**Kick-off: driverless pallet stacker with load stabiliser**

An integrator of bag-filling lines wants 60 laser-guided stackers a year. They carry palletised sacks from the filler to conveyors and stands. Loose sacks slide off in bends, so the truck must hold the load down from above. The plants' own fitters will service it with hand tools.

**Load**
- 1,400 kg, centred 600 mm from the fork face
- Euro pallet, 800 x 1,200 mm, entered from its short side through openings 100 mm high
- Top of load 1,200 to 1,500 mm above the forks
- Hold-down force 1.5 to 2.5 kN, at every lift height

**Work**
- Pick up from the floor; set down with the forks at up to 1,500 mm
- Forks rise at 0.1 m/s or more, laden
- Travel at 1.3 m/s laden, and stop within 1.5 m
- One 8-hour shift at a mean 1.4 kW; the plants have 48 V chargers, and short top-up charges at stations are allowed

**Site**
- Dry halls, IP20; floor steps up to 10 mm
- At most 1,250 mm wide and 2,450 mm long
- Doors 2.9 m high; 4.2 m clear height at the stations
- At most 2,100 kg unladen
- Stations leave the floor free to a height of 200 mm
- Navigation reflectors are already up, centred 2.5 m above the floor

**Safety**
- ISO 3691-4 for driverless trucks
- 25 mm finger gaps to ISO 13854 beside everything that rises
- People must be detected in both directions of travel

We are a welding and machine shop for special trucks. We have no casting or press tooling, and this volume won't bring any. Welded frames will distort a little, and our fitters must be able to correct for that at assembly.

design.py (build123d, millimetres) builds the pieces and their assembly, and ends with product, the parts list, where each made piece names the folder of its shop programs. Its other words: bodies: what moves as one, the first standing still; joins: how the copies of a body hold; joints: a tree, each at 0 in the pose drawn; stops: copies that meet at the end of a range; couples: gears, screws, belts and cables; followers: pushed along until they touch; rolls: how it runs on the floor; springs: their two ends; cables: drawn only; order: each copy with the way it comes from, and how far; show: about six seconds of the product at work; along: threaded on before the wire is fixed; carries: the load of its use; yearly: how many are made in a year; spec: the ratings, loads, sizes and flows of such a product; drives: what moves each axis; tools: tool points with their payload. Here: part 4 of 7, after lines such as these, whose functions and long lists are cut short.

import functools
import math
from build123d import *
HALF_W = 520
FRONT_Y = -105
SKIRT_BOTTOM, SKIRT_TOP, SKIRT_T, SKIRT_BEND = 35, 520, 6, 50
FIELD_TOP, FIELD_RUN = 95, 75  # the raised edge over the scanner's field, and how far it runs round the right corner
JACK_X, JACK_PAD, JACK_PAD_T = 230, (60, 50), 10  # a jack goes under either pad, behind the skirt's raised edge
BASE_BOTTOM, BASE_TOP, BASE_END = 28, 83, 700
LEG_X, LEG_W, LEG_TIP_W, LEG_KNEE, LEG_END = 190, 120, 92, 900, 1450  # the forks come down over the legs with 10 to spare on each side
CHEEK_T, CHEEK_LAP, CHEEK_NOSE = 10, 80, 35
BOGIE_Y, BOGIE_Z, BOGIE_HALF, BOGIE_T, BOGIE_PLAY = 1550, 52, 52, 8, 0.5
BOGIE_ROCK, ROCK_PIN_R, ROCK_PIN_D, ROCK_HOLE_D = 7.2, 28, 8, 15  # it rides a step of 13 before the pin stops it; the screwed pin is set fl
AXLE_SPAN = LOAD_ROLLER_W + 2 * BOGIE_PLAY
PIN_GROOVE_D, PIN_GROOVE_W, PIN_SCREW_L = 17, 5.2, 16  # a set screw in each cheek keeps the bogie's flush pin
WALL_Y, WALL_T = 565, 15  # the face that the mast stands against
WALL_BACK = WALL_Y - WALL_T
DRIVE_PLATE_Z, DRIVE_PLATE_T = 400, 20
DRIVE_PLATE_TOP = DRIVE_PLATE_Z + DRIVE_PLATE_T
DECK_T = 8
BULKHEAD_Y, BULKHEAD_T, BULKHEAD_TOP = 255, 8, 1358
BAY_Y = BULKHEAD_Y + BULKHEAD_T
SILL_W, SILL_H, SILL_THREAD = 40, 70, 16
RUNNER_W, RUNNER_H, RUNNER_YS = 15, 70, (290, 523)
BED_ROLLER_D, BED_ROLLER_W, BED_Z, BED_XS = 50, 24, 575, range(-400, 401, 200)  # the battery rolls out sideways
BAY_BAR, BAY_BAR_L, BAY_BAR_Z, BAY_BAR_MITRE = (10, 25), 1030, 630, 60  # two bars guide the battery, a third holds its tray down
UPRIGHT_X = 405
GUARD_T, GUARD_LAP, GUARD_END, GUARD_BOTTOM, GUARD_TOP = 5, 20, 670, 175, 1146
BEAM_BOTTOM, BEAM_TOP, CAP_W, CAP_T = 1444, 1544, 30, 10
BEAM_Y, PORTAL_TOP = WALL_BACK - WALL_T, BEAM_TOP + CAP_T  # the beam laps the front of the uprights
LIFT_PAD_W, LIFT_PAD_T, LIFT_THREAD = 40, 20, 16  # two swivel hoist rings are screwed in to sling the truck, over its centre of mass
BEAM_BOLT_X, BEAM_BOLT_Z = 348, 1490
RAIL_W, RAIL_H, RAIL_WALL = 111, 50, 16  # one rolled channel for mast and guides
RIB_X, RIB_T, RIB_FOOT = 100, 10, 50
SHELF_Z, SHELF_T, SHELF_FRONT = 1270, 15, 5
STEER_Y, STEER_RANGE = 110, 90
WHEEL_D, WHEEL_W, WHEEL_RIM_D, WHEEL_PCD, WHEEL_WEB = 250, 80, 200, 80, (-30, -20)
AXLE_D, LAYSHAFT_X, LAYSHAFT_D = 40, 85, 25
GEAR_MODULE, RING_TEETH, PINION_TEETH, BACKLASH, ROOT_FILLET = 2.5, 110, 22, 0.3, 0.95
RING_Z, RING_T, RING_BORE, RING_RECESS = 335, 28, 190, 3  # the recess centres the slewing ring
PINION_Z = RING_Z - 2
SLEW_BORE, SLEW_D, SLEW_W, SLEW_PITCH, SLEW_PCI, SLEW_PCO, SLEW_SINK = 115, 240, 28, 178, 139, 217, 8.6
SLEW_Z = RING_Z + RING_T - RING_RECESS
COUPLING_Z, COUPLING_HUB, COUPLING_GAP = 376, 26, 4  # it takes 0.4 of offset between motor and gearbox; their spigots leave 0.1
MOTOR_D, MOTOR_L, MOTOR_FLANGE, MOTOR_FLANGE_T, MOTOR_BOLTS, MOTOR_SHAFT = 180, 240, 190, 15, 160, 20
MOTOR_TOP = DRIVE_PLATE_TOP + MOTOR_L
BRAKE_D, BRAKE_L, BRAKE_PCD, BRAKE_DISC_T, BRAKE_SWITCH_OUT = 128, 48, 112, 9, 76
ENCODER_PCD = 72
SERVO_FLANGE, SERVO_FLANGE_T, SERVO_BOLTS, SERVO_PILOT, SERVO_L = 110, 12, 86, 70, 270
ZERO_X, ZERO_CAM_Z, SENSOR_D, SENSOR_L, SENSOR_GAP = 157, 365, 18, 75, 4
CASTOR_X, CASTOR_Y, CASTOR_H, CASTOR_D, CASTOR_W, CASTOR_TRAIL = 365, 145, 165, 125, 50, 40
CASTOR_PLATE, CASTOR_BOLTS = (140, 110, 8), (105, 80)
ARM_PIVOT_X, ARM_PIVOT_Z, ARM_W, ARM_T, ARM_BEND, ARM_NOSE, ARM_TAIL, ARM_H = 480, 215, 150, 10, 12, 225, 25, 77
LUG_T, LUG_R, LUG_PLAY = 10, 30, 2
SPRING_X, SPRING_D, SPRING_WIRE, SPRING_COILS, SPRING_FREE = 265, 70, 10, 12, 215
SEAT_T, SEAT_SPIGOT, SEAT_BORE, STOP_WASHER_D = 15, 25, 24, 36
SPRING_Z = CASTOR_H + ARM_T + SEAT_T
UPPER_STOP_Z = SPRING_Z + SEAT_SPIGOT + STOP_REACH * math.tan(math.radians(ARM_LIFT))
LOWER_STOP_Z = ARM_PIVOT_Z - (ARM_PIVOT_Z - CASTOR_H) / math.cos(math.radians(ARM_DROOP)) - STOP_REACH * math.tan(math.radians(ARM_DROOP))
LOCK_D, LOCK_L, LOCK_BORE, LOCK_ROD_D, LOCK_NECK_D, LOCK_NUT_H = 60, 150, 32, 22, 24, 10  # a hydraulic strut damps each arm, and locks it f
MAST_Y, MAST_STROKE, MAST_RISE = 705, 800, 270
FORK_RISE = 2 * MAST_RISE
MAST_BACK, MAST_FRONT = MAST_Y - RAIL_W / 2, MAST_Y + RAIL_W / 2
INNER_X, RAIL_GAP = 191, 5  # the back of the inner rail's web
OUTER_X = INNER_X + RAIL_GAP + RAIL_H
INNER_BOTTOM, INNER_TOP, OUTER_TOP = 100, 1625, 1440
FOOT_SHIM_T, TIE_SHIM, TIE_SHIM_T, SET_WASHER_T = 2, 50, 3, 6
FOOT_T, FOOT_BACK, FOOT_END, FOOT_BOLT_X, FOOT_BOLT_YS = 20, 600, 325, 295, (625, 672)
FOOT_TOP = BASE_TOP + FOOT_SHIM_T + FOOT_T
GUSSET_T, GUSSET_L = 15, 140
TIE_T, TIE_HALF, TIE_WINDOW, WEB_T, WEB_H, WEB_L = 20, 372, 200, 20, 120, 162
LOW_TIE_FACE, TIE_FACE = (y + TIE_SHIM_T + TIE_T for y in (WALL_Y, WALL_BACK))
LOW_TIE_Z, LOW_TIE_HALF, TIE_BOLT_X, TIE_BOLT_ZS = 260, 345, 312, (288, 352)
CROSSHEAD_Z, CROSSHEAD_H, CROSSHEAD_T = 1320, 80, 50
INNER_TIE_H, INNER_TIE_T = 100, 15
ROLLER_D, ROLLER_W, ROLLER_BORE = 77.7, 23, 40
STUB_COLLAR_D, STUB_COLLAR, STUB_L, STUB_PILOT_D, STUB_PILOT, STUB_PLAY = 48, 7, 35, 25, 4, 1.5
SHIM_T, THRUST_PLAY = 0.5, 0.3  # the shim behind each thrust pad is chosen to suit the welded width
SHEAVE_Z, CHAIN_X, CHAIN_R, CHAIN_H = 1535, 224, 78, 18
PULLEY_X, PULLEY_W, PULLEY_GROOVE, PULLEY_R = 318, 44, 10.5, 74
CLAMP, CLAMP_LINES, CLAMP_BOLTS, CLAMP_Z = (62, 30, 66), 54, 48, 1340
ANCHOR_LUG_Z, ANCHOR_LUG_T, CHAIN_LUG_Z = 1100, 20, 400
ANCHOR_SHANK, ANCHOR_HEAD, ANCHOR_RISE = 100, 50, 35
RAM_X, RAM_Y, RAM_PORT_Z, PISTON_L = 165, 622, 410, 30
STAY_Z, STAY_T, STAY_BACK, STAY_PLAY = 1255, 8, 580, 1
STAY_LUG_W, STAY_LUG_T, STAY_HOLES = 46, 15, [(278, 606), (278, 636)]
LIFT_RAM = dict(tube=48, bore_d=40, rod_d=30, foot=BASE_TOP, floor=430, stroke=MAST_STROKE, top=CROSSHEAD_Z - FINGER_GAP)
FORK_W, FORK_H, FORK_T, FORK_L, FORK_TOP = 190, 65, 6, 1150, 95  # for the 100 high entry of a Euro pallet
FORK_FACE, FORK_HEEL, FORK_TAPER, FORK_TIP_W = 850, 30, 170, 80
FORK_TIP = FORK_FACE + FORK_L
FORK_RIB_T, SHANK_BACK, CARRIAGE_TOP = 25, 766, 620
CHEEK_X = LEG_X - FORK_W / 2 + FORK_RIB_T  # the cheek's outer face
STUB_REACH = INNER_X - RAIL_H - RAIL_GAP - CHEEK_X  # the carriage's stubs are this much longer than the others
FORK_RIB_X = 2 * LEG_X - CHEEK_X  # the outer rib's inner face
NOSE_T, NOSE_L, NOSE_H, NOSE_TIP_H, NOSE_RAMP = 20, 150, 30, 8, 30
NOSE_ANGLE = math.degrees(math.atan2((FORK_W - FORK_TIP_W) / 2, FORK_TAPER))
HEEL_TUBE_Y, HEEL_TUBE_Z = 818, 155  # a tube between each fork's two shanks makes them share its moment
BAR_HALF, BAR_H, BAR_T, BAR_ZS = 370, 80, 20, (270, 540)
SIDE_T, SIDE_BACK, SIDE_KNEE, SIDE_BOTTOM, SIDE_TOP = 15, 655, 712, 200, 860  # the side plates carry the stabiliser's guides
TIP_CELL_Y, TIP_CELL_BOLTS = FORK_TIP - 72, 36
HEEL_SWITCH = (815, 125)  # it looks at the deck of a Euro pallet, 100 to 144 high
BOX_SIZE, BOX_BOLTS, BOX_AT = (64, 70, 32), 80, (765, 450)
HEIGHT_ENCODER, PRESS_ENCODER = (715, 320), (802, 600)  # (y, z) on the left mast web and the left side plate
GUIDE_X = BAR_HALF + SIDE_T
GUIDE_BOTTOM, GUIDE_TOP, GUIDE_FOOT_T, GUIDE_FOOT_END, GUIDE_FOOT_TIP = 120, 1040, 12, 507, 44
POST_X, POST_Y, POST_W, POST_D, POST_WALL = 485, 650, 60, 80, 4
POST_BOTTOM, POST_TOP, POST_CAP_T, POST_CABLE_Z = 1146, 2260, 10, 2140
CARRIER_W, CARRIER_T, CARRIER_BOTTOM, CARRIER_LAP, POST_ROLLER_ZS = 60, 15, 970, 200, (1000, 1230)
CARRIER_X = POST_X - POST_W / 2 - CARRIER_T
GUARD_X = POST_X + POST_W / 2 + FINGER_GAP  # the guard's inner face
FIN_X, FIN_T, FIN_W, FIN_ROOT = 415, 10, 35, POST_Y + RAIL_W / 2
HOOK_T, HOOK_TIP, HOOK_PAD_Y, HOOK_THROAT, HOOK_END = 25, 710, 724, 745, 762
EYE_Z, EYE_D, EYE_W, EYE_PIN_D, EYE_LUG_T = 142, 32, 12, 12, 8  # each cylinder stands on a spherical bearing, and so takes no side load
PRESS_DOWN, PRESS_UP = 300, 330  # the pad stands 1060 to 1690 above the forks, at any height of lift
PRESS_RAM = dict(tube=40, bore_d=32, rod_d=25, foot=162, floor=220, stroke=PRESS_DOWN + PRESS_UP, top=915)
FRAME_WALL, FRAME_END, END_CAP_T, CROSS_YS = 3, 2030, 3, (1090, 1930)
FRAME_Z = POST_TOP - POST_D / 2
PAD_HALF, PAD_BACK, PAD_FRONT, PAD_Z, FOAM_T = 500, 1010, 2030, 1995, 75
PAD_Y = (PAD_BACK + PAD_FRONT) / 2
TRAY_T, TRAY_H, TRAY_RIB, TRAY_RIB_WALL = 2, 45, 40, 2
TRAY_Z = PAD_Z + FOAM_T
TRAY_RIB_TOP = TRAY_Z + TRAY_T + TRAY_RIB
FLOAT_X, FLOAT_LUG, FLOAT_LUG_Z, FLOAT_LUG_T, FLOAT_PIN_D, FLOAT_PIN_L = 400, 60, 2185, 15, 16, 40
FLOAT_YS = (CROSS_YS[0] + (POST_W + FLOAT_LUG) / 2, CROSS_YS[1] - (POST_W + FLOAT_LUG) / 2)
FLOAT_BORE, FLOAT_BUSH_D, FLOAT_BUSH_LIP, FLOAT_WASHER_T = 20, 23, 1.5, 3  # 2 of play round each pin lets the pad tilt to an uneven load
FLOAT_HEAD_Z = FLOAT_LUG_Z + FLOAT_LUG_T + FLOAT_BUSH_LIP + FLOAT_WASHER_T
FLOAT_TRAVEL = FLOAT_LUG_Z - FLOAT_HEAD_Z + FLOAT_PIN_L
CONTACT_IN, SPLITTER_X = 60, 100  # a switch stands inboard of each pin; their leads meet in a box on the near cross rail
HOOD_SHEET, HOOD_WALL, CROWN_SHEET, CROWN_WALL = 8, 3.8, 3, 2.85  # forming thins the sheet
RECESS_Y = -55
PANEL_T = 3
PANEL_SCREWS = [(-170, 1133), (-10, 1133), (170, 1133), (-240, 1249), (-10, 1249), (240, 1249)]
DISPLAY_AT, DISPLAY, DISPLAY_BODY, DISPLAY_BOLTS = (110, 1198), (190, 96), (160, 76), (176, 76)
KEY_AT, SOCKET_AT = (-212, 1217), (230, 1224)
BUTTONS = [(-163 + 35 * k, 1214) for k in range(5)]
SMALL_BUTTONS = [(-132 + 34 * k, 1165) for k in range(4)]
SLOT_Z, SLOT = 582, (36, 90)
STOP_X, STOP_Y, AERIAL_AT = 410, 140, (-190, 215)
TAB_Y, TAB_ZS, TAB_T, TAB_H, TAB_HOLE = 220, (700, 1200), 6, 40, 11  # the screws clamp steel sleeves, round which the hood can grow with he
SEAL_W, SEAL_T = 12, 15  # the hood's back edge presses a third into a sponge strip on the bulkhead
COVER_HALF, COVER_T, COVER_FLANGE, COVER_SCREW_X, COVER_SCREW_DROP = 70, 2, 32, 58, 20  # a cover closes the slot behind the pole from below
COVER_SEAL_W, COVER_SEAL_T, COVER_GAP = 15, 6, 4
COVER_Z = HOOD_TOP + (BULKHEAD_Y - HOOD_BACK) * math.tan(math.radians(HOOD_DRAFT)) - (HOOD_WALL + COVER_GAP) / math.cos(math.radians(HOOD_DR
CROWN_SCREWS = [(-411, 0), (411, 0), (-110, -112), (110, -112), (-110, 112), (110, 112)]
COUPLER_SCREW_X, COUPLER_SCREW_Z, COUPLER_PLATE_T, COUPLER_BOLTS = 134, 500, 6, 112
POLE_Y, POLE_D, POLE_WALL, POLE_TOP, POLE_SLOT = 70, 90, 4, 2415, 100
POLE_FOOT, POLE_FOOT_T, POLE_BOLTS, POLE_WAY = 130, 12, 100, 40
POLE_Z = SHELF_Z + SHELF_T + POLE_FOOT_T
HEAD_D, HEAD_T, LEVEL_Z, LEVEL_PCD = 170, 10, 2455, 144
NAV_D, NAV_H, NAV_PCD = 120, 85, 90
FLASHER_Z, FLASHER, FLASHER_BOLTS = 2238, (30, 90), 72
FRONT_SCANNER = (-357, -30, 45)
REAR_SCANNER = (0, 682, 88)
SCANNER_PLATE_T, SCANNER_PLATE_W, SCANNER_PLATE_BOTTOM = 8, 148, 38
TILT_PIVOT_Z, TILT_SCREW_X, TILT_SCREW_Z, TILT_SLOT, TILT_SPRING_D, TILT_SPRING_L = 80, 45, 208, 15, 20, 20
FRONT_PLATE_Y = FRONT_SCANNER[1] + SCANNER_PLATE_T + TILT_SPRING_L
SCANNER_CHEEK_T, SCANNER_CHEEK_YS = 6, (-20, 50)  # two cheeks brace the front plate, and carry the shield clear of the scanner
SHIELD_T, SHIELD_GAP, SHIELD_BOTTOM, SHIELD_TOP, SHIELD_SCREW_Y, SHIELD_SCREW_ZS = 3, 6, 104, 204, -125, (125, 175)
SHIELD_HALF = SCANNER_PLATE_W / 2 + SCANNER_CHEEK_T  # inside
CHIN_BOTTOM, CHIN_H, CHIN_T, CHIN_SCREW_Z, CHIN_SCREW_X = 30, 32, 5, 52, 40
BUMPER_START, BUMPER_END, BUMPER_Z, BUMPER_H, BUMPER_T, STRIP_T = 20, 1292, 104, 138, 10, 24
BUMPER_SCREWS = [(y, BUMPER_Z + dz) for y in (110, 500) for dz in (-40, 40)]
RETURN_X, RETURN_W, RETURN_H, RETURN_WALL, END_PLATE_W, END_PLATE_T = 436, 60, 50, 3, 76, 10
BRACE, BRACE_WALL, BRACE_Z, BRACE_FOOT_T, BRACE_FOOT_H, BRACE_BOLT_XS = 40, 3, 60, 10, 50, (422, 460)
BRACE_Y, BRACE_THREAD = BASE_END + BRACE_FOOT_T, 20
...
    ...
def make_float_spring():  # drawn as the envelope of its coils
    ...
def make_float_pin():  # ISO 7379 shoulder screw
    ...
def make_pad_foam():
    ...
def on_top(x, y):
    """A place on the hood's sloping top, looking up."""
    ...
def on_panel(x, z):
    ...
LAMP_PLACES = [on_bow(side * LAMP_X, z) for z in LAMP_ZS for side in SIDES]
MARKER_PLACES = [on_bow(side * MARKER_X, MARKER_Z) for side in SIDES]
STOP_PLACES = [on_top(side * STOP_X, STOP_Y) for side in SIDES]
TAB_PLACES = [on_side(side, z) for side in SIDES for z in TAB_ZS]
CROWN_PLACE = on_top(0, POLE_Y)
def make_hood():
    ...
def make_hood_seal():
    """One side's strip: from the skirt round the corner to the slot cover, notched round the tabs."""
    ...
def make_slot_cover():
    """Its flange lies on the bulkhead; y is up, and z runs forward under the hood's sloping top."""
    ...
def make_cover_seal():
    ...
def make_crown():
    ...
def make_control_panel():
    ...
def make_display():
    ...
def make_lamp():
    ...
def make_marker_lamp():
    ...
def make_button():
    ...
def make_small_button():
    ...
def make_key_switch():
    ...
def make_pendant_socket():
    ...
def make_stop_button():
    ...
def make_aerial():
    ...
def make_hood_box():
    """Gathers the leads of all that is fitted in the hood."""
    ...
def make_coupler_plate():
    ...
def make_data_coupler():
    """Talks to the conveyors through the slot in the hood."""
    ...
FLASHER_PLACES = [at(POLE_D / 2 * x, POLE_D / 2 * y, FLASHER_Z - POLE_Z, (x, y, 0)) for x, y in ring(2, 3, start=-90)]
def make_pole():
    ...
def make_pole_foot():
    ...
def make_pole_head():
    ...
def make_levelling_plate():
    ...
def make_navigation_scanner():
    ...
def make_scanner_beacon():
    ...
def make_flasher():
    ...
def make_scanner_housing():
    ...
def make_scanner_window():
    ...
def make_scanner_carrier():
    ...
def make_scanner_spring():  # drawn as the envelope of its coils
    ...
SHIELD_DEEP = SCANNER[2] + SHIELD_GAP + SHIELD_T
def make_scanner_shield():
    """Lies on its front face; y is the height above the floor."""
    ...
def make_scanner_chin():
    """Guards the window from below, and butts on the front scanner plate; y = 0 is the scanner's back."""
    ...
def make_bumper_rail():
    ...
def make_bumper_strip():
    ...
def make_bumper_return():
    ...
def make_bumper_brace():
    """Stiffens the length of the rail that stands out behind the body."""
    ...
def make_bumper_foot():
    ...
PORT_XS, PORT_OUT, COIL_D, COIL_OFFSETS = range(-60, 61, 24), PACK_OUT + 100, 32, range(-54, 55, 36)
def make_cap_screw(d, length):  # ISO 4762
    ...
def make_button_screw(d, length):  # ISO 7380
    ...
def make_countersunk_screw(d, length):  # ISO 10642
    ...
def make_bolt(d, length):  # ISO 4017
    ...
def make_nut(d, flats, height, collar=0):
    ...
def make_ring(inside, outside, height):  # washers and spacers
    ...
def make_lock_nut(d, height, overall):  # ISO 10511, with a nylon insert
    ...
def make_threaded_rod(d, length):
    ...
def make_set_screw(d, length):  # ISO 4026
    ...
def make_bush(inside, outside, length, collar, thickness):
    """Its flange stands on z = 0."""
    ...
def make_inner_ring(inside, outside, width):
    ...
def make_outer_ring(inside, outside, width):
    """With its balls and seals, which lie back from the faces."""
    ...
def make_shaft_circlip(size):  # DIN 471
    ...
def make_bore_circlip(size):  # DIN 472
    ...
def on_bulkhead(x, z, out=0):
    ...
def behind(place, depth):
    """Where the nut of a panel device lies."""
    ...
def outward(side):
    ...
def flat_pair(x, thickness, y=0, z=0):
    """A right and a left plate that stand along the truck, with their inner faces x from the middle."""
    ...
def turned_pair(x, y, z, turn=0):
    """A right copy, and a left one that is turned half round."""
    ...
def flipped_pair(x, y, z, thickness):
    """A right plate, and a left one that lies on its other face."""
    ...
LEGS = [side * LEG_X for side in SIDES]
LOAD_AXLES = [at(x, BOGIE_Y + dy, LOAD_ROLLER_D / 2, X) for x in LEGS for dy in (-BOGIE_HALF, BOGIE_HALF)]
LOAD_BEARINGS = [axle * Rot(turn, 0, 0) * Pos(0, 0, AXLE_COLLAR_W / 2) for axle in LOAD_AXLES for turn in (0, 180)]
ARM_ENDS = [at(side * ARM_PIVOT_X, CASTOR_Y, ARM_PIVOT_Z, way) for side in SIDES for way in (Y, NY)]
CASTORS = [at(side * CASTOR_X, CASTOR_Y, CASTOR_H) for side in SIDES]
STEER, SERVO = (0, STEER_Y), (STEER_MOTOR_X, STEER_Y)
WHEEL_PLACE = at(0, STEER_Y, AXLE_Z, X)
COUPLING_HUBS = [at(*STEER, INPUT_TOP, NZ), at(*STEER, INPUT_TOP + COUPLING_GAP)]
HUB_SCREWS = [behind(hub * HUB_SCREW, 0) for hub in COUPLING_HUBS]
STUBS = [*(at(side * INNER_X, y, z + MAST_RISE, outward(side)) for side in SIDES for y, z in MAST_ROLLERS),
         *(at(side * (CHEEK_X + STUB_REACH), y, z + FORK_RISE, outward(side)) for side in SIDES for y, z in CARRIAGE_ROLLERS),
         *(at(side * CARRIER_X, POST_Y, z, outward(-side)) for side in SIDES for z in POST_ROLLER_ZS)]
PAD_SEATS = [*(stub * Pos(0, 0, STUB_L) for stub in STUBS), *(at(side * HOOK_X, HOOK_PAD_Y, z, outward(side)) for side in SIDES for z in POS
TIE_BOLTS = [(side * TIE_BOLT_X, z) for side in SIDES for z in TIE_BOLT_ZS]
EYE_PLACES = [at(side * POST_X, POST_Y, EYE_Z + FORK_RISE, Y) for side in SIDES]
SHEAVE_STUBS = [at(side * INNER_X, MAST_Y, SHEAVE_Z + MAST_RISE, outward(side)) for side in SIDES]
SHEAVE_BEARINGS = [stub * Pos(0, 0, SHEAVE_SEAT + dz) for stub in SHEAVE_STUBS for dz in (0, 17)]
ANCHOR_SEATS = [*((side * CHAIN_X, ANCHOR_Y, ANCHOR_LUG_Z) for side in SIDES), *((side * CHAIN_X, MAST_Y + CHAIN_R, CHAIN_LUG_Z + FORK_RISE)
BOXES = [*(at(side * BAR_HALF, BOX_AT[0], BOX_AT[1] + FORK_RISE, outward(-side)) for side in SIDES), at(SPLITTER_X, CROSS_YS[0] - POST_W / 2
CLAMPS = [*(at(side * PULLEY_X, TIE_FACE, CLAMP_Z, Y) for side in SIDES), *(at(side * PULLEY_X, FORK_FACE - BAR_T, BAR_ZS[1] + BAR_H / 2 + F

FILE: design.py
NOSES = [at(x + side * (FORK_RIB_X - LEG_X + FORK_RIB_T / 2), FORK_TIP - FORK_TAPER + NOSE_T / 2 * sin(NOSE_ANGLE), FORK_TOP - FORK_T + FORK_RISE, (cos(NOSE_ANGLE), side * sin(NOSE_ANGLE), 0))
         * Pos(0, 0, -NOSE_T / 2) for x in LEGS for side in SIDES]
HEEL_PLACE = at(FORK_RIB_X + FORK_RIB_T, HEEL_SWITCH[0], HEEL_SWITCH[1] + FORK_RISE, X)
WIRE_PLACES = [at(-OUTER_X - WEB_T, *HEIGHT_ENCODER, NX), at(-GUIDE_X, PRESS_ENCODER[0], PRESS_ENCODER[1] + FORK_RISE, NX)]
FLOATS = [(side * FLOAT_X, y) for y in FLOAT_YS for side in SIDES]
CONTACTS = [(side * (FLOAT_X - CONTACT_IN), y) for y in FLOAT_YS for side in SIDES]
FLOAT_LUGS = [Location((x, y, FLOAT_LUG_Z + FLOAT_LUG_T / 2), (180 * (y > PAD_Y), 180 * (x < 0), 0)) * Pos(0, 0, -FLOAT_LUG_T / 2) for x, y in FLOATS]
CONTACT_Z = TRAY_RIB_TOP + FLOAT_TRAVEL + 3
SCANNERS = [at(*FRONT_SCANNER, NY), at(*REAR_SCANNER, Y)]
FRONT_CARRIER = at(FRONT_SCANNER[0], FRONT_SCANNER[1] + SCANNER_PLATE_T, 0, NY)
POLE_PLACE = at(0, POLE_Y, POLE_Z)
COUPLER_PLACE = at(0, FRONT_Y + SKIRT_T + COUPLER_PLATE_T, SLOT_Z, Y)
CHARGE_PLACE = at(-HALF_W, *CHARGE_AT, NX)
PACK_Y = BULKHEAD_Y - PACK_OUT
BED_ROLLERS = [at(x, y + side * RUNNER_W / 2, BED_Z, (0, side, 0)) for y, side in zip(RUNNER_YS, SIDES) for x in BED_XS]
RETURNS = [at(side * RETURN_X, BUMPER_END - RETURN_W / 2, BUMPER_Z + (BUMPER_H - RETURN_H) / 2, outward(side), 90 - 90 * side) for side in SIDES]
FAN_Z = DRIVE_PLATE_TOP + FILTER_T
HOOD_BOX_PLACE = behind(on_top(*HOOD_BOX_AT), HOOD_WALL)
RISER_Y = 683  # the pad's lead climbs the left side plate and guide
TIE_MOUNTS = [*(at(-x, RISER_Y, z + FORK_RISE, X) for x, z in ((BAR_HALF, 600), (BAR_HALF, 830), (GUIDE_X, 980))), at(POST_W / 2 - POST_X, POST_Y, POST_CABLE_Z + 20, X),
              *(at(POST_W / 2 - POST_X, y, FRAME_Z, X, 90) for y in (750, 1000)), *(at(x, CROSS_YS[0] - POST_W / 2, FRAME_Z, NY, 90) for x in (-300, -100)),
              *(at(side * FORK_RIB_X, y, FORK_LEAD_Z, outward(-side), 90) for side in SIDES for y in (1050, 1350, 1700)),
              *(at(side * (POST_X - POST_W / 2), y, FRAME_Z, outward(-side), 90) for side in SIDES for y in (1300, 1700))]
COIL_XS = [PACK_AT[0] + dx for dx in COIL_OFFSETS]
BIG_NUTS = [*(behind(p, HOOD_WALL + 0.08) for p in (*LAMP_PLACES, *MARKER_PLACES)), *(behind(p, HOOD_WALL) for p in STOP_PLACES), *(behind(on_panel(*p), PANEL_T) for p in (KEY_AT, *BUTTONS))]
TRIM_SEATS = [*(behind(on_panel(*p), PANEL_T + HOOD_WALL) for p in PANEL_SCREWS), *(behind(CROWN_PLACE * Pos(x, y), HOOD_WALL) for x, y in CROWN_SCREWS)]
SMALL_NUTS = [*(behind(on_panel(*p), PANEL_T) for p in (SOCKET_AT, *SMALL_BUTTONS)), behind(on_top(*AERIAL_AT), HOOD_WALL)]


def all_of(places, piece):
    return [place * piece for place in places]


if __name__ == "__main__":
    assembly = Compound(children=[
        at(z=BASE_BOTTOM) * make_base_frame(),  # Base frame-1
        *all_of([at(x + dx, BOGIE_Y, BOGIE_Z, X) for x in LEGS for dx in (LEG_TIP_W / 2 - CHEEK_T, -LEG_TIP_W / 2)], make_wheel_cheek()),  # Wheel cheek
        at(0, WALL_Y, 0, NY) * make_rear_wall(),  # Rear wall-1
        at() * make_skirt(),  # Skirt-1
        at(z=DRIVE_PLATE_Z) * make_drive_plate(),  # Drive plate-1
        at(z=SKIRT_TOP - DECK_T) * make_deck(),  # Deck-1
        at(0, BAY_Y, 0, NY) * make_bulkhead(),  # Bulkhead-1
        *all_of([at(HALF_W - SILL_W / 2, WALL_BACK, SKIRT_TOP + SILL_H / 2, NY), at(SILL_W / 2 - HALF_W, BAY_Y, SKIRT_TOP + SILL_H / 2, Y)], make_sill()),  # Sill
        *all_of([at(0, y, SKIRT_TOP + RUNNER_H / 2, X) for y in RUNNER_YS], make_runner()),  # Runner
        *all_of([at(0, BAY_Y + BAY_BAR[0] / 2, BAY_BAR_Z, X), at(0, WALL_BACK - BAY_BAR[0] / 2, BAY_BAR_Z, NX), at(0, BAY_Y + BAY_BAR[1] / 2, HOLD_DOWN_Z, X, -90)], make_battery_guide()),  # Battery guide
        *all_of(turned_pair((HALF_W + UPRIGHT_X) / 2, WALL_Y - WALL_T / 2, SKIRT_TOP), make_portal_upright()),  # Portal upright
        *all_of([at(side * (GUARD_X + GUARD_T), WALL_Y, (GUARD_BOTTOM + GUARD_TOP) / 2, outward(-side), 90 + 90 * side) for side in SIDES], make_guide_guard()),  # Guide guard
        *all_of([at(side * JACK_X, FRONT_Y + SKIRT_T + BRACE / 2, FIELD_TOP + JACK_PAD_T) for side in SIDES], make_jack_post()),  # Jack post
        *all_of([at(side * JACK_X, FRONT_Y + SKIRT_T + BRACE / 2, FIELD_TOP) for side in SIDES], make_jack_pad()),  # Jack pad
        at(0, WALL_BACK, BEAM_BOTTOM, NY) * make_portal_beam(),  # Portal beam-1
        at(-HALF_W, WALL_BACK - CAP_W / 2, BEAM_TOP + CAP_T / 2, X) * make_beam_cap(),  # Beam cap-1
        *all_of(turned_pair((HALF_W + UPRIGHT_X) / 2, WALL_Y - LIFT_PAD_W / 2, PORTAL_TOP), make_lifting_pad()),  # Lifting pad
        *all_of(flat_pair(RIB_X, RIB_T), make_pole_rib()),  # Pole rib
        at(0, POLE_Y, SHELF_Z) * make_pole_shelf(),  # Pole shelf-1
        *all_of([p * Pos(0, 0, -HOOD_WALL - TAB_T) * Rot(0, 0, 180 * (p.position.X < 0)) for p in TAB_PLACES], make_hood_tab()),  # Hood tab
        at(FRONT_SCANNER[0], FRONT_PLATE_Y + SCANNER_PLATE_T, 0, NY) * make_front_scanner_plate(),  # Front scanner plate-1
        *all_of([Pos(FRONT_SCANNER[0], 0) * p for p in flat_pair(SCANNER_PLATE_W / 2, SCANNER_CHEEK_T)], make_scanner_cheek()),  # Scanner cheek
        at(0, REAR_SCANNER[1] - SCANNER_PLATE_T, 0, Y) * make_rear_scanner_plate(),  # Rear scanner plate-1
        *all_of([at(side * ARM_PIVOT_X, CASTOR_Y + end * (ARM_W / 2 + LUG_PLAY + LUG_T / 2) + side * LUG_T / 2, ARM_PIVOT_Z, (0, -side, 0)) for side in SIDES for end in SIDES], make_castor_lug()),  # Castor lug

        *all_of([at(x + dx, BOGIE_Y, BOGIE_Z, X) for x in LEGS for dx in (AXLE_SPAN / 2, -AXLE_SPAN / 2 - BOGIE_T)], make_bogie_plate()),  # Bogie plate
        *all_of(LOAD_AXLES, make_roller_axle()),  # Roller axle
        *all_of(LOAD_AXLES, make_load_roller_hub()),  # Load roller hub
        *all_of(LOAD_AXLES, make_load_roller_tread()),  # Load roller tread
        *all_of(LOAD_BEARINGS, make_inner_ring(20, 47, 14)),  # Load bearing inner ring
        *all_of(LOAD_BEARINGS, make_outer_ring(20, 47, 14)),  # Load bearing outer ring
        *all_of([at(x, BOGIE_Y, BOGIE_Z, X) for x in LEGS], make_bogie_pin()),  # Bogie pin
        *all_of([at(x + side * (LEG_TIP_W - CHEEK_T) / 2, BOGIE_Y, BOGIE_Z + PIN_GROOVE_D / 2 + PIN_SCREW_L) for x in LEGS for side in SIDES], make_set_screw(5, PIN_SCREW_L)),  # Bogie pin screw
        *all_of([at(x + side * LEG_TIP_W / 2, BOGIE_Y - ROCK_PIN_R, BOGIE_Z, outward(side)) for x in LEGS for side in SIDES], make_set_screw(ROCK_PIN_D, 16)),  # Rock pin

        *all_of(turned_pair(ARM_PIVOT_X, CASTOR_Y, CASTOR_H), make_castor_arm()),  # Castor arm
        *all_of([p * Pos(0, 0, ARM_W / 2) for p in ARM_ENDS], make_bush(20, 23, 11.5, 30, 1.5)),  # Arm bush
        *all_of(ARM_ENDS[::2], make_castor_pin()),  # Castor pin
        *all_of([p * Pos(0, 0, CASTOR_PIN_GRIP / 2) for p in ARM_ENDS], make_shaft_circlip(20)),  # Castor circlip
        *all_of([at(side * SPRING_X, CASTOR_Y, z, way) for z, way in ((CASTOR_H + ARM_T, Z), (DRIVE_PLATE_Z, NZ)) for side in SIDES], make_spring_seat()),  # Spring seat
        *all_of(turned_pair(SPRING_X, CASTOR_Y, SPRING_Z), make_castor_spring()),  # Castor spring
        *all_of(turned_pair(SPRING_X, CASTOR_Y, DRIVE_PLATE_TOP + 18), make_threaded_rod(12, 300)),  # Stop rod
        *all_of(turned_pair(SPRING_X, CASTOR_Y, DRIVE_PLATE_TOP), make_nut(12, 18, 10.8)),  # Stop rod nut
        *all_of([at(side * SPRING_X, CASTOR_Y, z, way) for z, way in ((UPPER_STOP_Z, Z), (LOWER_STOP_Z, NZ)) for side in SIDES], make_nut(12, 18, 14, STOP_WASHER_D)),  # Stop nut
        *all_of(CASTORS, make_castor_plate()),  # Castor plate
        *all_of(CASTORS, make_castor_fork()),  # Castor fork
        *all_of([at(side * CASTOR_X, CASTOR_Y + CASTOR_TRAIL, CASTOR_D / 2, X) for side in SIDES], make_castor_wheel()),  # Castor wheel
        *all_of([p * at(x, y, -CASTOR_PLATE[2], NZ) for p in CASTORS for x, y in grid(CASTOR_BOLTS)], make_bolt(10, 20)),  # Castor bolt
        *all_of(turned_pair(CASTOR_X, CASTOR_Y, DRIVE_PLATE_Z), make_castor_lock()),  # Castor lock
        *all_of(turned_pair(CASTOR_X, CASTOR_Y, CASTOR_H + ARM_T), make_castor_lock_plunger()),  # Castor lock plunger
        *all_of(turned_pair(CASTOR_X, CASTOR_Y, DRIVE_PLATE_TOP), make_nut(LOCK_NECK_D, 36, LOCK_NUT_H)),  # Castor lock nut

        at(*STEER) * make_gearbox_housing(),  # Gearbox housing-1
        at(*STEER) * make_gearbox_input(),  # Gearbox input-1
        *all_of(COUPLING_HUBS, make_coupling_hub()),  # Coupling hub
        *all_of(HUB_SCREWS, make_set_screw(5, 8)),  # Coupling screw
        at(*STEER, COUPLING_Z) * make_coupling_sleeve(),  # Coupling sleeve-1
        at(LAYSHAFT_X, STEER_Y) * make_gearbox_layshaft(),  # Gearbox layshaft-1
        WHEEL_PLACE * make_gearbox_axle(),  # Gearbox axle-1
        *all_of([WHEEL_PLACE * Pos(0, 0, z) for z, _ in AXLE_BEARINGS], make_axle_bearing()),  # Axle bearing
        WHEEL_PLACE * Pos(0, 0, AXLE_SEAL[0]) * make_axle_seal(),  # Axle seal-1
        WHEEL_PLACE * make_drive_rim(),  # Drive rim-1
        WHEEL_PLACE * make_drive_tyre(),  # Drive tyre-1
        *all_of([WHEEL_PLACE * at(x, y, WHEEL_WEB[0], NZ) for x, y in ring(WHEEL_PCD, 5)], make_bolt(12, 25)),  # Wheel bolt
        at(*STEER, RING_Z) * make_ring_gear(),  # Ring gear-1
        at(*STEER, SLEW_Z) * make_slewing_outer_ring(),  # Slewing outer ring-1
        at(*STEER, SLEW_Z) * make_slewing_inner_ring(),  # Slewing inner ring-1
        *all_of([at(x, y, SLEW_Z + SLEW_W - SLEW_SINK) for x, y in ring(SLEW_PCO, 12, STEER, 15)], make_cap_screw(8, 60)),  # Ring gear screw
        at(*STEER, SLEW_Z + SLEW_W) * make_motor_adaptor(),  # Motor adaptor-1
        *all_of([at(x, y, DRIVE_PLATE_TOP) for x, y in ring(SLEW_PCI, 12, STEER)], make_countersunk_screw(8, 50)),  # Slewing screw
        at(*STEER, DRIVE_PLATE_TOP) * make_traction_stator(),  # Traction stator-1
        at(*STEER, DRIVE_PLATE_TOP) * make_traction_rotor(),  # Traction rotor-1
        *all_of([at(x, y, DRIVE_PLATE_TOP + MOTOR_FLANGE_T) for x, y in grid((MOTOR_BOLTS, MOTOR_BOLTS), STEER)], make_cap_screw(10, 30)),  # Motor screw
        at(*STEER, MOTOR_TOP) * make_brake_body(),  # Brake body-1
        at(*STEER, MOTOR_TOP) * make_brake_disc(),  # Brake disc-1
        *all_of([at(x, y, MOTOR_TOP + BRAKE_L) for x, y in ring(BRAKE_PCD, 3, STEER, 90)], make_cap_screw(6, 60)),  # Brake screw
        at(*STEER, MOTOR_TOP + BRAKE_L, turn=90) * make_wheel_encoder(),  # Wheel encoder-1
        *all_of([at(x, y, MOTOR_TOP + BRAKE_L + 3) for x, y in ring(ENCODER_PCD, 2, STEER, 90)], make_cap_screw(4, 12)),  # Encoder screw
        at(*SERVO, DRIVE_PLATE_TOP) * make_steering_motor(),  # Steering motor-1
        at(*SERVO, DRIVE_PLATE_TOP, turn=180 / PINION_TEETH) * make_steering_shaft(),  # Steering shaft-1
        at(*SERVO, PINION_Z, turn=180 / PINION_TEETH) * make_steering_pinion(),  # Steering pinion-1
        at(*SERVO, PINION_Z, NZ) * make_ring(8.4, 30, 3),  # Pinion washer-1
        at(*SERVO, PINION_Z - 3, NZ) * make_cap_screw(8, 20),  # Pinion screw-1
        *all_of([at(x, y, DRIVE_PLATE_TOP + SERVO_FLANGE_T) for x, y in grid((SERVO_BOLTS, SERVO_BOLTS), SERVO)], make_cap_screw(8, 25)),  # Steering motor screw
        *all_of([at(ZERO_X, STEER_Y, ZERO_CAM_Z + SENSOR_GAP), *(at(x, y, CONTACT_Z) for x, y in CONTACTS)], make_proximity_switch()),  # Proximity switch
        *all_of([at(ZERO_X, STEER_Y, DRIVE_PLATE_TOP), *(at(x, y, z, way) for z, way in ((FLOAT_LUG_Z + FLOAT_LUG_T, Z), (FLOAT_LUG_Z, NZ)) for x, y in CONTACTS)], make_nut(SENSOR_D, 24, 4)),  # Switch nut

        *all_of(turned_pair(OUTER_X, MAST_Y, FOOT_TOP, 180), make_outer_rail()),  # Outer rail
        *all_of(flipped_pair(0, 0, FOOT_TOP - FOOT_T, FOOT_T), make_mast_foot()),  # Mast foot
        *all_of(flat_pair(OUTER_X, GUSSET_T, FOOT_BACK, FOOT_TOP), make_foot_gusset()),  # Foot gusset
        *all_of(flipped_pair(0, 0, BASE_TOP, FOOT_SHIM_T), make_foot_shim()),  # Foot shim
        *all_of([*(at(x, WALL_Y, z, Y, math.copysign(90, x)) for x, z in TIE_BOLTS), *(at(side * BEAM_BOLT_X, WALL_BACK, BEAM_BOLT_Z, Y) for side in SIDES)], make_tie_shim()),  # Tie shim
        *all_of([p for y, z in ((LOW_TIE_FACE, LOW_TIE_Z + WEB_H / 2), (TIE_FACE, OUTER_TOP - WEB_H / 2)) for p in flat_pair(OUTER_X, WEB_T, y, z)], make_mast_web()),  # Mast web
        at(0, LOW_TIE_FACE, LOW_TIE_Z, NY) * make_lower_tie(),  # Lower tie-1
        at(0, TIE_FACE, 0, NY) * make_upper_tie(),  # Upper tie-1
        *all_of([at(*seat) for seat in ANCHOR_SEATS[:2]], make_anchor_lug()),  # Anchor lug
        *all_of(flipped_pair(0, 0, STAY_Z - STAY_LUG_T, STAY_LUG_T), make_stay_lug()),  # Stay lug
        *all_of(flipped_pair(0, 0, STAY_Z, STAY_T), make_cylinder_stay()),  # Cylinder stay
        *all_of([at(side * x, y, STAY_Z + STAY_T) for side in SIDES for x, y in STAY_HOLES], make_cap_screw(8, 20)),  # Stay screw
        *all_of(CLAMPS, make_line_clamp()),  # Line clamp
        *all_of([p * Pos(x, y, CLAMP[2]) for p in CLAMPS for x, y in grid((CLAMP_BOLTS, 0))], make_cap_screw(6, 80)),  # Line clamp screw
        *all_of([at(x, y, FOOT_TOP) for x, y in FOOT_BOLTS], make_ring(17, 40, SET_WASHER_T)),  # Foot washer
        *all_of([at(x, y, FOOT_TOP + SET_WASHER_T) for x, y in FOOT_BOLTS], make_bolt(16, 50)),  # Foot bolt
        *all_of([at(x, LOW_TIE_FACE, z, Y) for x, z in TIE_BOLTS], make_ring(13, 30, SET_WASHER_T)),  # Tie washer
        *all_of([at(x, LOW_TIE_FACE + SET_WASHER_T, z, Y) for x, z in TIE_BOLTS], make_bolt(12, 45)),  # Tie bolt
        *all_of([at(side * BEAM_BOLT_X, BEAM_Y, BEAM_BOLT_Z, NY) for side in SIDES], make_ring(17, 40, SET_WASHER_T)),  # Beam washer
        *all_of([at(side * BEAM_BOLT_X, BEAM_Y - SET_WASHER_T, BEAM_BOLT_Z, NY) for side in SIDES], make_bolt(16, 45)),  # Beam bolt
        *all_of(turned_pair(INNER_X, MAST_Y, INNER_BOTTOM + MAST_RISE, 180), make_inner_rail()),  # Inner rail
        at(RAIL_H - INNER_X, MAST_BACK + INNER_TIE_T / 2, INNER_BOTTOM + INNER_TIE_H / 2 + MAST_RISE, X, 90) * make_inner_tie(),  # Inner tie-1
        at(-INNER_X, MAST_BACK - CROSSHEAD_T / 2, CROSSHEAD_Z + CROSSHEAD_H / 2 + MAST_RISE, X) * make_crosshead(),  # Crosshead-1
        at(0, MAST_Y, INNER_TOP + MAST_RISE) * make_mast_top_plate(),  # Mast top plate-1
        *all_of([*STUBS[:4], *STUBS[8:]], make_roller_stub()),  # Roller stub
        *all_of([p * Pos(0, 0, -STUB_REACH) for p in STUBS[4:8]], make_carriage_stub()),  # Carriage stub
        *all_of([p * Pos(0, 0, STUB_COLLAR) for p in STUBS], make_inner_ring(ROLLER_BORE, ROLLER_D, ROLLER_W)),  # Guide roller inner ring
        *all_of([p * Pos(0, 0, STUB_COLLAR) for p in STUBS], make_outer_ring(ROLLER_BORE, ROLLER_D, ROLLER_W)),  # Guide roller
        *all_of([p * Pos(0, 0, STUB_COLLAR + ROLLER_W) for p in STUBS], make_shaft_circlip(ROLLER_BORE)),  # Roller circlip
        *all_of(PAD_SEATS, make_ring(16.1, 22, SHIM_T)),  # Pad shim

        *all_of([p * Pos(0, 0, SHIM_T) for p in PAD_SEATS], make_thrust_pad()),  # Thrust pad
        *all_of(SHEAVE_STUBS, make_sheave_stub()),  # Sheave stub
        *all_of([p * Pos(0, 0, CHAIN_X - INNER_X) for p in SHEAVE_STUBS], make_chain_sheave()),  # Chain sheave
        *all_of(SHEAVE_BEARINGS, make_inner_ring(35, 72, 17)),  # Sheave bearing inner ring
        *all_of(SHEAVE_BEARINGS, make_outer_ring(35, 72, 17)),  # Sheave bearing outer ring
        *all_of([p * Pos(0, 0, SHEAVE_SEAT + 34) for p in SHEAVE_STUBS], make_bore_circlip(72)),  # Sheave bore circlip
        *all_of([p * Pos(0, 0, SHEAVE_SEAT + 34) for p in SHEAVE_STUBS], make_shaft_circlip(35)),  # Sheave circlip
        *all_of([p * Pos(0, 0, PULLEY_X - INNER_X) for p in SHEAVE_STUBS], make_cable_pulley()),  # Cable pulley
        *all_of([p * Pos(0, 0, PULLEY_SEAT) for p in SHEAVE_STUBS], make_inner_ring(20, 47, 14)),  # Pulley bearing inner ring
        *all_of([p * Pos(0, 0, PULLEY_SEAT) for p in SHEAVE_STUBS], make_outer_ring(20, 47, 14)),  # Pulley bearing outer ring
        *all_of([p * Pos(0, 0, PULLEY_SEAT + 14) for p in SHEAVE_STUBS], make_shaft_circlip(20)),  # Pulley circlip
        *all_of([p * Pos(0, 0, PULLEY_SEAT + 14) for p in SHEAVE_STUBS], make_bore_circlip(47)),  # Pulley bore circlip
        *all_of([at(x, y, z + ANCHOR_LUG_T + ANCHOR_RISE) for x, y, z in ANCHOR_SEATS], make_chain_anchor()),  # Chain anchor
        *all_of([at(x, y, z + dz, way) for dz, way in ((ANCHOR_LUG_T, Z), (0, NZ), (-14.8, NZ)) for x, y, z in ANCHOR_SEATS], make_nut(16, 24, 14.8)),  # Anchor nut
        *all_of(turned_pair(RAM_X, RAM_Y, BASE_TOP, 180), make_lift_ram_barrel()),  # Lift cylinder barrel
        *all_of(turned_pair(RAM_X, RAM_Y, LIFT_RAM["floor"] + MAST_RISE), make_lift_ram_rod()),  # Lift cylinder rod
        *all_of([at(side * POST_X, POST_Y, PRESS_RAM["foot"] + FORK_RISE, turn=90) for side in SIDES], make_press_ram_barrel()),  # Stabiliser cylinder barrel
        *all_of(turned_pair(POST_X, POST_Y, PRESS_RAM["floor"] + FORK_RISE + PRESS_DOWN), make_press_ram_rod()),  # Stabiliser cylinder rod
        *all_of([at(x, y, BASE_BOTTOM, NZ) for x, y in RAM_FEET], make_countersunk_screw(12, 80)),  # Cylinder foot screw
        *all_of([p * Pos(0, 0, EYE_W / 2 + EYE_LUG_T) for p in EYE_PLACES], make_cap_screw(EYE_PIN_D, 45)),  # Guide foot screw
        *all_of([behind(p, EYE_W / 2 + EYE_LUG_T) for p in EYE_PLACES], make_lock_nut(EYE_PIN_D, 10.8, 14.4)),  # Guide foot nut
        *all_of(turned_pair(RAM_X, RAM_Y, CROSSHEAD_Z + CROSSHEAD_H + MAST_RISE), make_cap_screw(12, 100)),  # Crosshead screw
        WIRE_PLACES[0] * make_wire_encoder(),  # Height encoder-1
        WIRE_PLACES[1] * make_wire_encoder(),  # Stabiliser encoder-1
        *all_of([p * Pos(x, y, MODULE_BASE) for p in WIRE_PLACES for x, y in WIRE_SCREWS], make_cap_screw(6, 16)),  # Height encoder screw

        *all_of(flat_pair(CHEEK_X - FORK_RIB_T, FORK_RIB_T, z=FORK_RISE), make_carriage_cheek()),  # Carriage cheek
        *all_of(flat_pair(FORK_RIB_X, FORK_RIB_T, z=FORK_RISE), make_fork_rib()),  # Fork rib
        *all_of([at(side * CHEEK_X, HEEL_TUBE_Y, HEEL_TUBE_Z + FORK_RISE, outward(side)) for side in SIDES], make_heel_tube()),  # Heel tube
        *all_of([at(-BAR_HALF, FORK_FACE - BAR_T / 2, z + BAR_H / 2 + FORK_RISE, X) for z in BAR_ZS], make_carriage_bar()),  # Carriage bar
        *all_of(flat_pair(BAR_HALF, SIDE_T, z=FORK_RISE), make_carriage_side()),  # Carriage side
        *all_of(turned_pair(GUIDE_X, POST_Y, GUIDE_BOTTOM + FORK_RISE), make_guide_rail()),  # Guide rail
        *all_of(turned_pair(FIN_X + FIN_T / 2, FIN_ROOT + FIN_W / 2, GUIDE_BOTTOM + FORK_RISE), make_guide_fin()),  # Guide fin
        *all_of(turned_pair(POST_X, POST_Y, GUIDE_BOTTOM - GUIDE_FOOT_T + FORK_RISE), make_guide_foot()),  # Guide foot
        *all_of([p * Pos(0, 0, z) for p in EYE_PLACES for z in (EYE_W / 2, -EYE_W / 2 - EYE_LUG_T)], make_cylinder_lug()),  # Cylinder lug
        *all_of(flipped_pair(*ANCHOR_SEATS[2], ANCHOR_LUG_T), make_chain_lug()),  # Chain lug
        *all_of([Location((x, FORK_FACE, FORK_TOP + FORK_RISE), (0, 180, 0)) for x in LEGS], make_fork_blade()),  # Fork blade
        *all_of(NOSES, make_fork_nose()),  # Fork nose
        *all_of([at(x, TIP_CELL_Y, FORK_TOP - FORK_T + FORK_RISE) for x in LEGS], make_tip_photocell()),  # Fork photocell
        *all_of([at(x, y, FORK_TOP + FORK_RISE) for leg in LEGS for x, y in grid((TIP_CELL_BOLTS, 0), (leg, TIP_CELL_Y))], make_countersunk_screw(5, 16)),  # Photocell screw
        HEEL_PLACE * make_heel_switch(),  # Pallet sensor-1
        *all_of([HEEL_PLACE * Pos(x, y, 18) for x, y in grid((0, 44))], make_cap_screw(4, 25)),  # Pallet sensor screw
        *all_of(BOXES, make_junction_box()),  # Junction box
        *all_of([p * Pos(x, y, 4) for p in BOXES for x, y in grid((BOX_BOLTS, 0))], make_cap_screw(5, 16)),  # Junction box screw

        *all_of(turned_pair(POST_X, POST_Y, POST_BOTTOM), make_stabiliser_post()),  # Stabiliser post
        *all_of(turned_pair(CARRIER_X + CARRIER_T / 2, POST_Y, CARRIER_BOTTOM), make_roller_carrier()),  # Roller carrier
        *all_of([flipped_pair(0, 0, z - HOOK_T / 2, HOOK_T)[k] for k in range(2) for z in POST_ROLLER_ZS], make_guide_hook()),  # Guide hook
        *all_of(turned_pair(POST_X, POST_Y, POST_TOP - POST_CAP_T), make_post_cap()),  # Post cap
        *all_of(turned_pair(POST_X, POST_Y, POST_TOP), make_countersunk_screw(10, 30)),  # Post cap screw
        *all_of([at(side * POST_X, POST_Y + POST_D / 2, FRAME_Z, Y) for side in SIDES], make_stabiliser_arm()),  # Stabiliser arm
        *all_of([at(side * POST_X, FRAME_END - END_CAP_T, FRAME_Z, Y) for side in SIDES], make_arm_cap()),  # Arm cap
        *all_of([at(POST_W / 2 - POST_X, y, FRAME_Z, X) for y in CROSS_YS], make_cross_rail()),  # Cross rail
        *all_of(FLOAT_LUGS, make_float_lug()),  # Float lug
        *all_of([at(x, y, FLOAT_LUG_Z + FLOAT_LUG_T) for x, y in FLOATS], make_bush(FLOAT_BORE, FLOAT_BUSH_D, FLOAT_LUG_T + FLOAT_BUSH_LIP, 30, FLOAT_BUSH_LIP)),  # Float bush
        *all_of([at(x, y, FLOAT_HEAD_Z - FLOAT_WASHER_T) for x, y in FLOATS], make_ring(17, 30, FLOAT_WASHER_T)),  # Float washer
        *all_of([at(x, y, FLOAT_HEAD_Z - FLOAT_PIN_L) for x, y in FLOATS], make_float_pin()),  # Float pin
        *all_of([at(x, y, TRAY_RIB_TOP) for x, y in FLOATS], make_float_spring()),  # Float spring
        *all_of([at(x, y, TRAY_RIB_TOP) for x, y in FLOATS], make_float_boss()),  # Float boss
        at(0, PAD_Y, TRAY_Z) * make_pad_tray(),  # Pad tray-1
        *all_of([at(20 - PAD_HALF, y, TRAY_RIB_TOP - TRAY_RIB / 2, X) for y in FLOAT_YS], make_tray_rib()),  # Tray rib
        at(0, PAD_BACK, PAD_Z + FOAM_T / 2, Y) * make_pad_foam(),  # Pad foam-1

        at() * make_hood(),  # Hood-1
        *all_of([on_bulkhead(0, 0), at(0, BULKHEAD_Y - SEAL_T, 0, Y)], make_hood_seal()),  # Hood seal
        on_bulkhead(0, COVER_Z) * make_slot_cover(),  # Slot cover-1
        *all_of([CROWN_PLACE * Pos(side * (COVER_HALF - COVER_SEAL_W / 2), 0, -HOOD_WALL - COVER_GAP) for side in SIDES], make_cover_seal()),  # Cover seal
        *all_of([on_bulkhead(*p, COVER_T) for p in COVER_SCREWS], make_button_screw(6, 10)),  # Cover screw
        *all_of([behind(p, 0) for p in TAB_PLACES], make_ring(6.2, 9, HOOD_WALL)),  # Hood sleeve
        *all_of(TAB_PLACES, make_ring(6.4, 18, 1.6)),  # Hood washer
        *all_of([p * Pos(0, 0, 1.6) for p in TAB_PLACES], make_button_screw(6, 12)),  # Hood screw
        CROWN_PLACE * make_crown(),  # Crown-1
        at(0, RECESS_Y, 0, NY) * make_control_panel(),  # Control panel-1
        *all_of([*(on_panel(*p) for p in PANEL_SCREWS), *(CROWN_PLACE * Pos(x, y, CROWN_WALL) for x, y in CROWN_SCREWS)], make_button_screw(4, 16)),  # Trim screw
        *all_of(TRIM_SEATS, make_ring(4.3, 9, 0.8)),  # Trim washer
        *all_of([p * Pos(0, 0, 0.8) for p in TRIM_SEATS], make_lock_nut(4, 3.2, 5)),  # Trim nut
        on_panel(*DISPLAY_AT) * make_display(),  # Display-1
        *all_of([on_panel(*p) * Pos(0, 0, 4) for p in grid(DISPLAY_BOLTS, DISPLAY_AT)], make_button_screw(3, 8)),  # Display screw
        on_panel(*KEY_AT) * make_key_switch(),  # Key switch-1
        on_panel(*BUTTONS[0]) * make_button(),  # Halt button-1
        on_panel(*BUTTONS[1]) * make_button(),  # Reset button-1
        on_panel(*BUTTONS[2]) * make_button(),  # Start button-1
        on_panel(*BUTTONS[3]) * make_button(),  # Mode button-1
        on_panel(*BUTTONS[4]) * make_button(),  # Release button-1
        *all_of([on_panel(*p) for p in SMALL_BUTTONS], make_small_button()),  # Menu button
        on_panel(*SOCKET_AT) * make_pendant_socket(),  # Pendant socket-1
        *all_of(LAMP_PLACES[:2], make_lamp()),  # Amber lamp
        *all_of(LAMP_PLACES[2:], make_lamp()),  # Red lamp
        *all_of(MARKER_PLACES, make_marker_lamp()),  # Marker lamp
        *all_of(STOP_PLACES, make_stop_button()),  # Emergency stop
        on_top(*AERIAL_AT) * make_aerial(),  # Aerial-1
        HOOD_BOX_PLACE * make_hood_box(),  # Hood box-1
        *all_of(BIG_NUTS, make_ring(22, 29, 5)),  # Ring nut
        *all_of(SMALL_NUTS, make_ring(16, 21, 4)),  # Small ring nut
        at(0, FRONT_Y + SKIRT_T + COUPLER_PLATE_T, 0, NY) * make_coupler_plate(),  # Coupler plate-1
        *all_of([at(side * COUPLER_SCREW_X, FRONT_Y, COUPLER_SCREW_Z, NY) for side in SIDES], make_button_screw(6, 12)),  # Coupler plate screw
        COUPLER_PLACE * make_data_coupler(),  # Data coupler-1
        *all_of([COUPLER_PLACE * Pos(x, y, MODULE_BASE) for x, y in grid((0, COUPLER_BOLTS))], make_cap_screw(4, 10)),  # Coupler screw

        POLE_PLACE * make_pole(),  # Pole-1
        at(0, POLE_Y, POLE_Z - POLE_FOOT_T) * make_pole_foot(),  # Pole foot-1
        at(0, POLE_Y, POLE_TOP) * make_pole_head(),  # Pole head-1
        *all_of([POLE_PLACE * Pos(x, y) for x, y in grid((POLE_BOLTS, POLE_BOLTS))], make_cap_screw(10, 25)),  # Pole screw
        at(0, POLE_Y, LEVEL_Z) * make_levelling_plate(),  # Levelling plate-1
        *all_of([at(x, y, LEVEL_Z + HEAD_T) for x, y in ring(LEVEL_PCD, 3, (0, POLE_Y), 90)], make_bolt(6, 60)),  # Levelling screw
        *all_of([at(x, y, z, way) for z, way in ((LEVEL_Z, NZ), (POLE_TOP + HEAD_T, Z), (POLE_TOP, NZ)) for x, y in ring(LEVEL_PCD, 3, (0, POLE_Y), 90)], make_nut(6, 10, 5.2)),  # Levelling nut
        at(0, POLE_Y, LEVEL_Z + HEAD_T) * make_navigation_scanner(),  # Navigation scanner-1
        at(0, POLE_Y, LEVEL_Z + HEAD_T + NAV_H) * make_scanner_beacon(),  # Scanner beacon-1
        *all_of([at(x, y, LEVEL_Z, NZ) for x, y in ring(NAV_PCD, 3, (0, POLE_Y), 30)], make_cap_screw(6, 20)),  # Navigation scanner screw
        *all_of([POLE_PLACE * p for p in FLASHER_PLACES], make_flasher()),  # Flasher
        *all_of([POLE_PLACE * p * Pos(x, y, 5) for p in FLASHER_PLACES for x, y in grid((0, FLASHER_BOLTS))], make_button_screw(4, 10)),  # Flasher screw

        *all_of(SCANNERS, make_scanner_housing()),  # Safety scanner
        *all_of([p * at(0, 14, 76, Y) for p in SCANNERS], make_scanner_window()),  # Scanner window
        *all_of([p * at(x, y, -SCANNER_PLATE_T, NZ) for p in SCANNERS for x, y in scanner_holes(0)], make_cap_screw(6, 20)),  # Scanner screw
        FRONT_CARRIER * make_scanner_carrier(),  # Scanner carrier-1
        *all_of([FRONT_CARRIER * Pos(x, z, -TILT_SPRING_L) for x, z in (*TILT_SCREWS, TILT_PIVOT)], make_scanner_spring()),  # Scanner spring
        *all_of([FRONT_CARRIER * Pos(x, z, SCANNER_PLATE_T) for x, z in TILT_SCREWS], make_cap_screw(8, 40)),  # Tilt screw
        behind(FRONT_CARRIER * Pos(*TILT_PIVOT), TILT_SPRING_L + SCANNER_PLATE_T) * make_cap_screw(8, 35),  # Tilt pivot screw-1
        at(FRONT_SCANNER[0], FRONT_SCANNER[1] - SHIELD_DEEP, 0, Y) * make_scanner_shield(),  # Scanner shield-1
        *all_of([at(FRONT_SCANNER[0] + side * (SHIELD_HALF + SHIELD_T), SHIELD_SCREW_Y, z, outward(side)) for side in SIDES for z in SHIELD_SCREW_ZS], make_button_screw(5, 8)),  # Shield screw
        at(*FRONT_SCANNER[:2], CHIN_BOTTOM) * make_scanner_chin(),  # Scanner chin-1
        *all_of([at(FRONT_SCANNER[0] + side * CHIN_SCREW_X, FRONT_PLATE_Y + SCANNER_PLATE_T, CHIN_SCREW_Z, Y) for side in SIDES], make_cap_screw(6, 16)),  # Chin screw
        *all_of(flat_pair(HALF_W, BUMPER_T, z=BUMPER_Z), make_bumper_rail()),  # Bumper rail
        *all_of([at(HALF_W + BUMPER_T, 0, BUMPER_Z, X), at(-HALF_W - BUMPER_T, 0, BUMPER_Z, NX, 180)], make_bumper_strip()),  # Bumper strip
        *all_of([at(side * (HALF_W + BUMPER_T), y, z, outward(side)) for side in SIDES for y, z in BUMPER_SCREWS], make_cap_screw(6, 16)),  # Bumper screw
        *all_of([at(side * (HALF_W - BRACE / 2), BRACE_Y, BRACE_Z, Y) for side in SIDES], make_bumper_brace()),  # Bumper brace
        *all_of([at(0, BRACE_Y, BRACE_Z, NY), at(0, BRACE_Y - BRACE_FOOT_T, BRACE_Z, Y)], make_bumper_foot()),  # Bumper foot
        *all_of([at(side * x, BRACE_Y, BRACE_Z, Y) for side in SIDES for x in BRACE_BOLT_XS], make_cap_screw(10, 25)),  # Bumper foot screw
        *all_of(RETURNS, make_bumper_return()),  # Bumper return
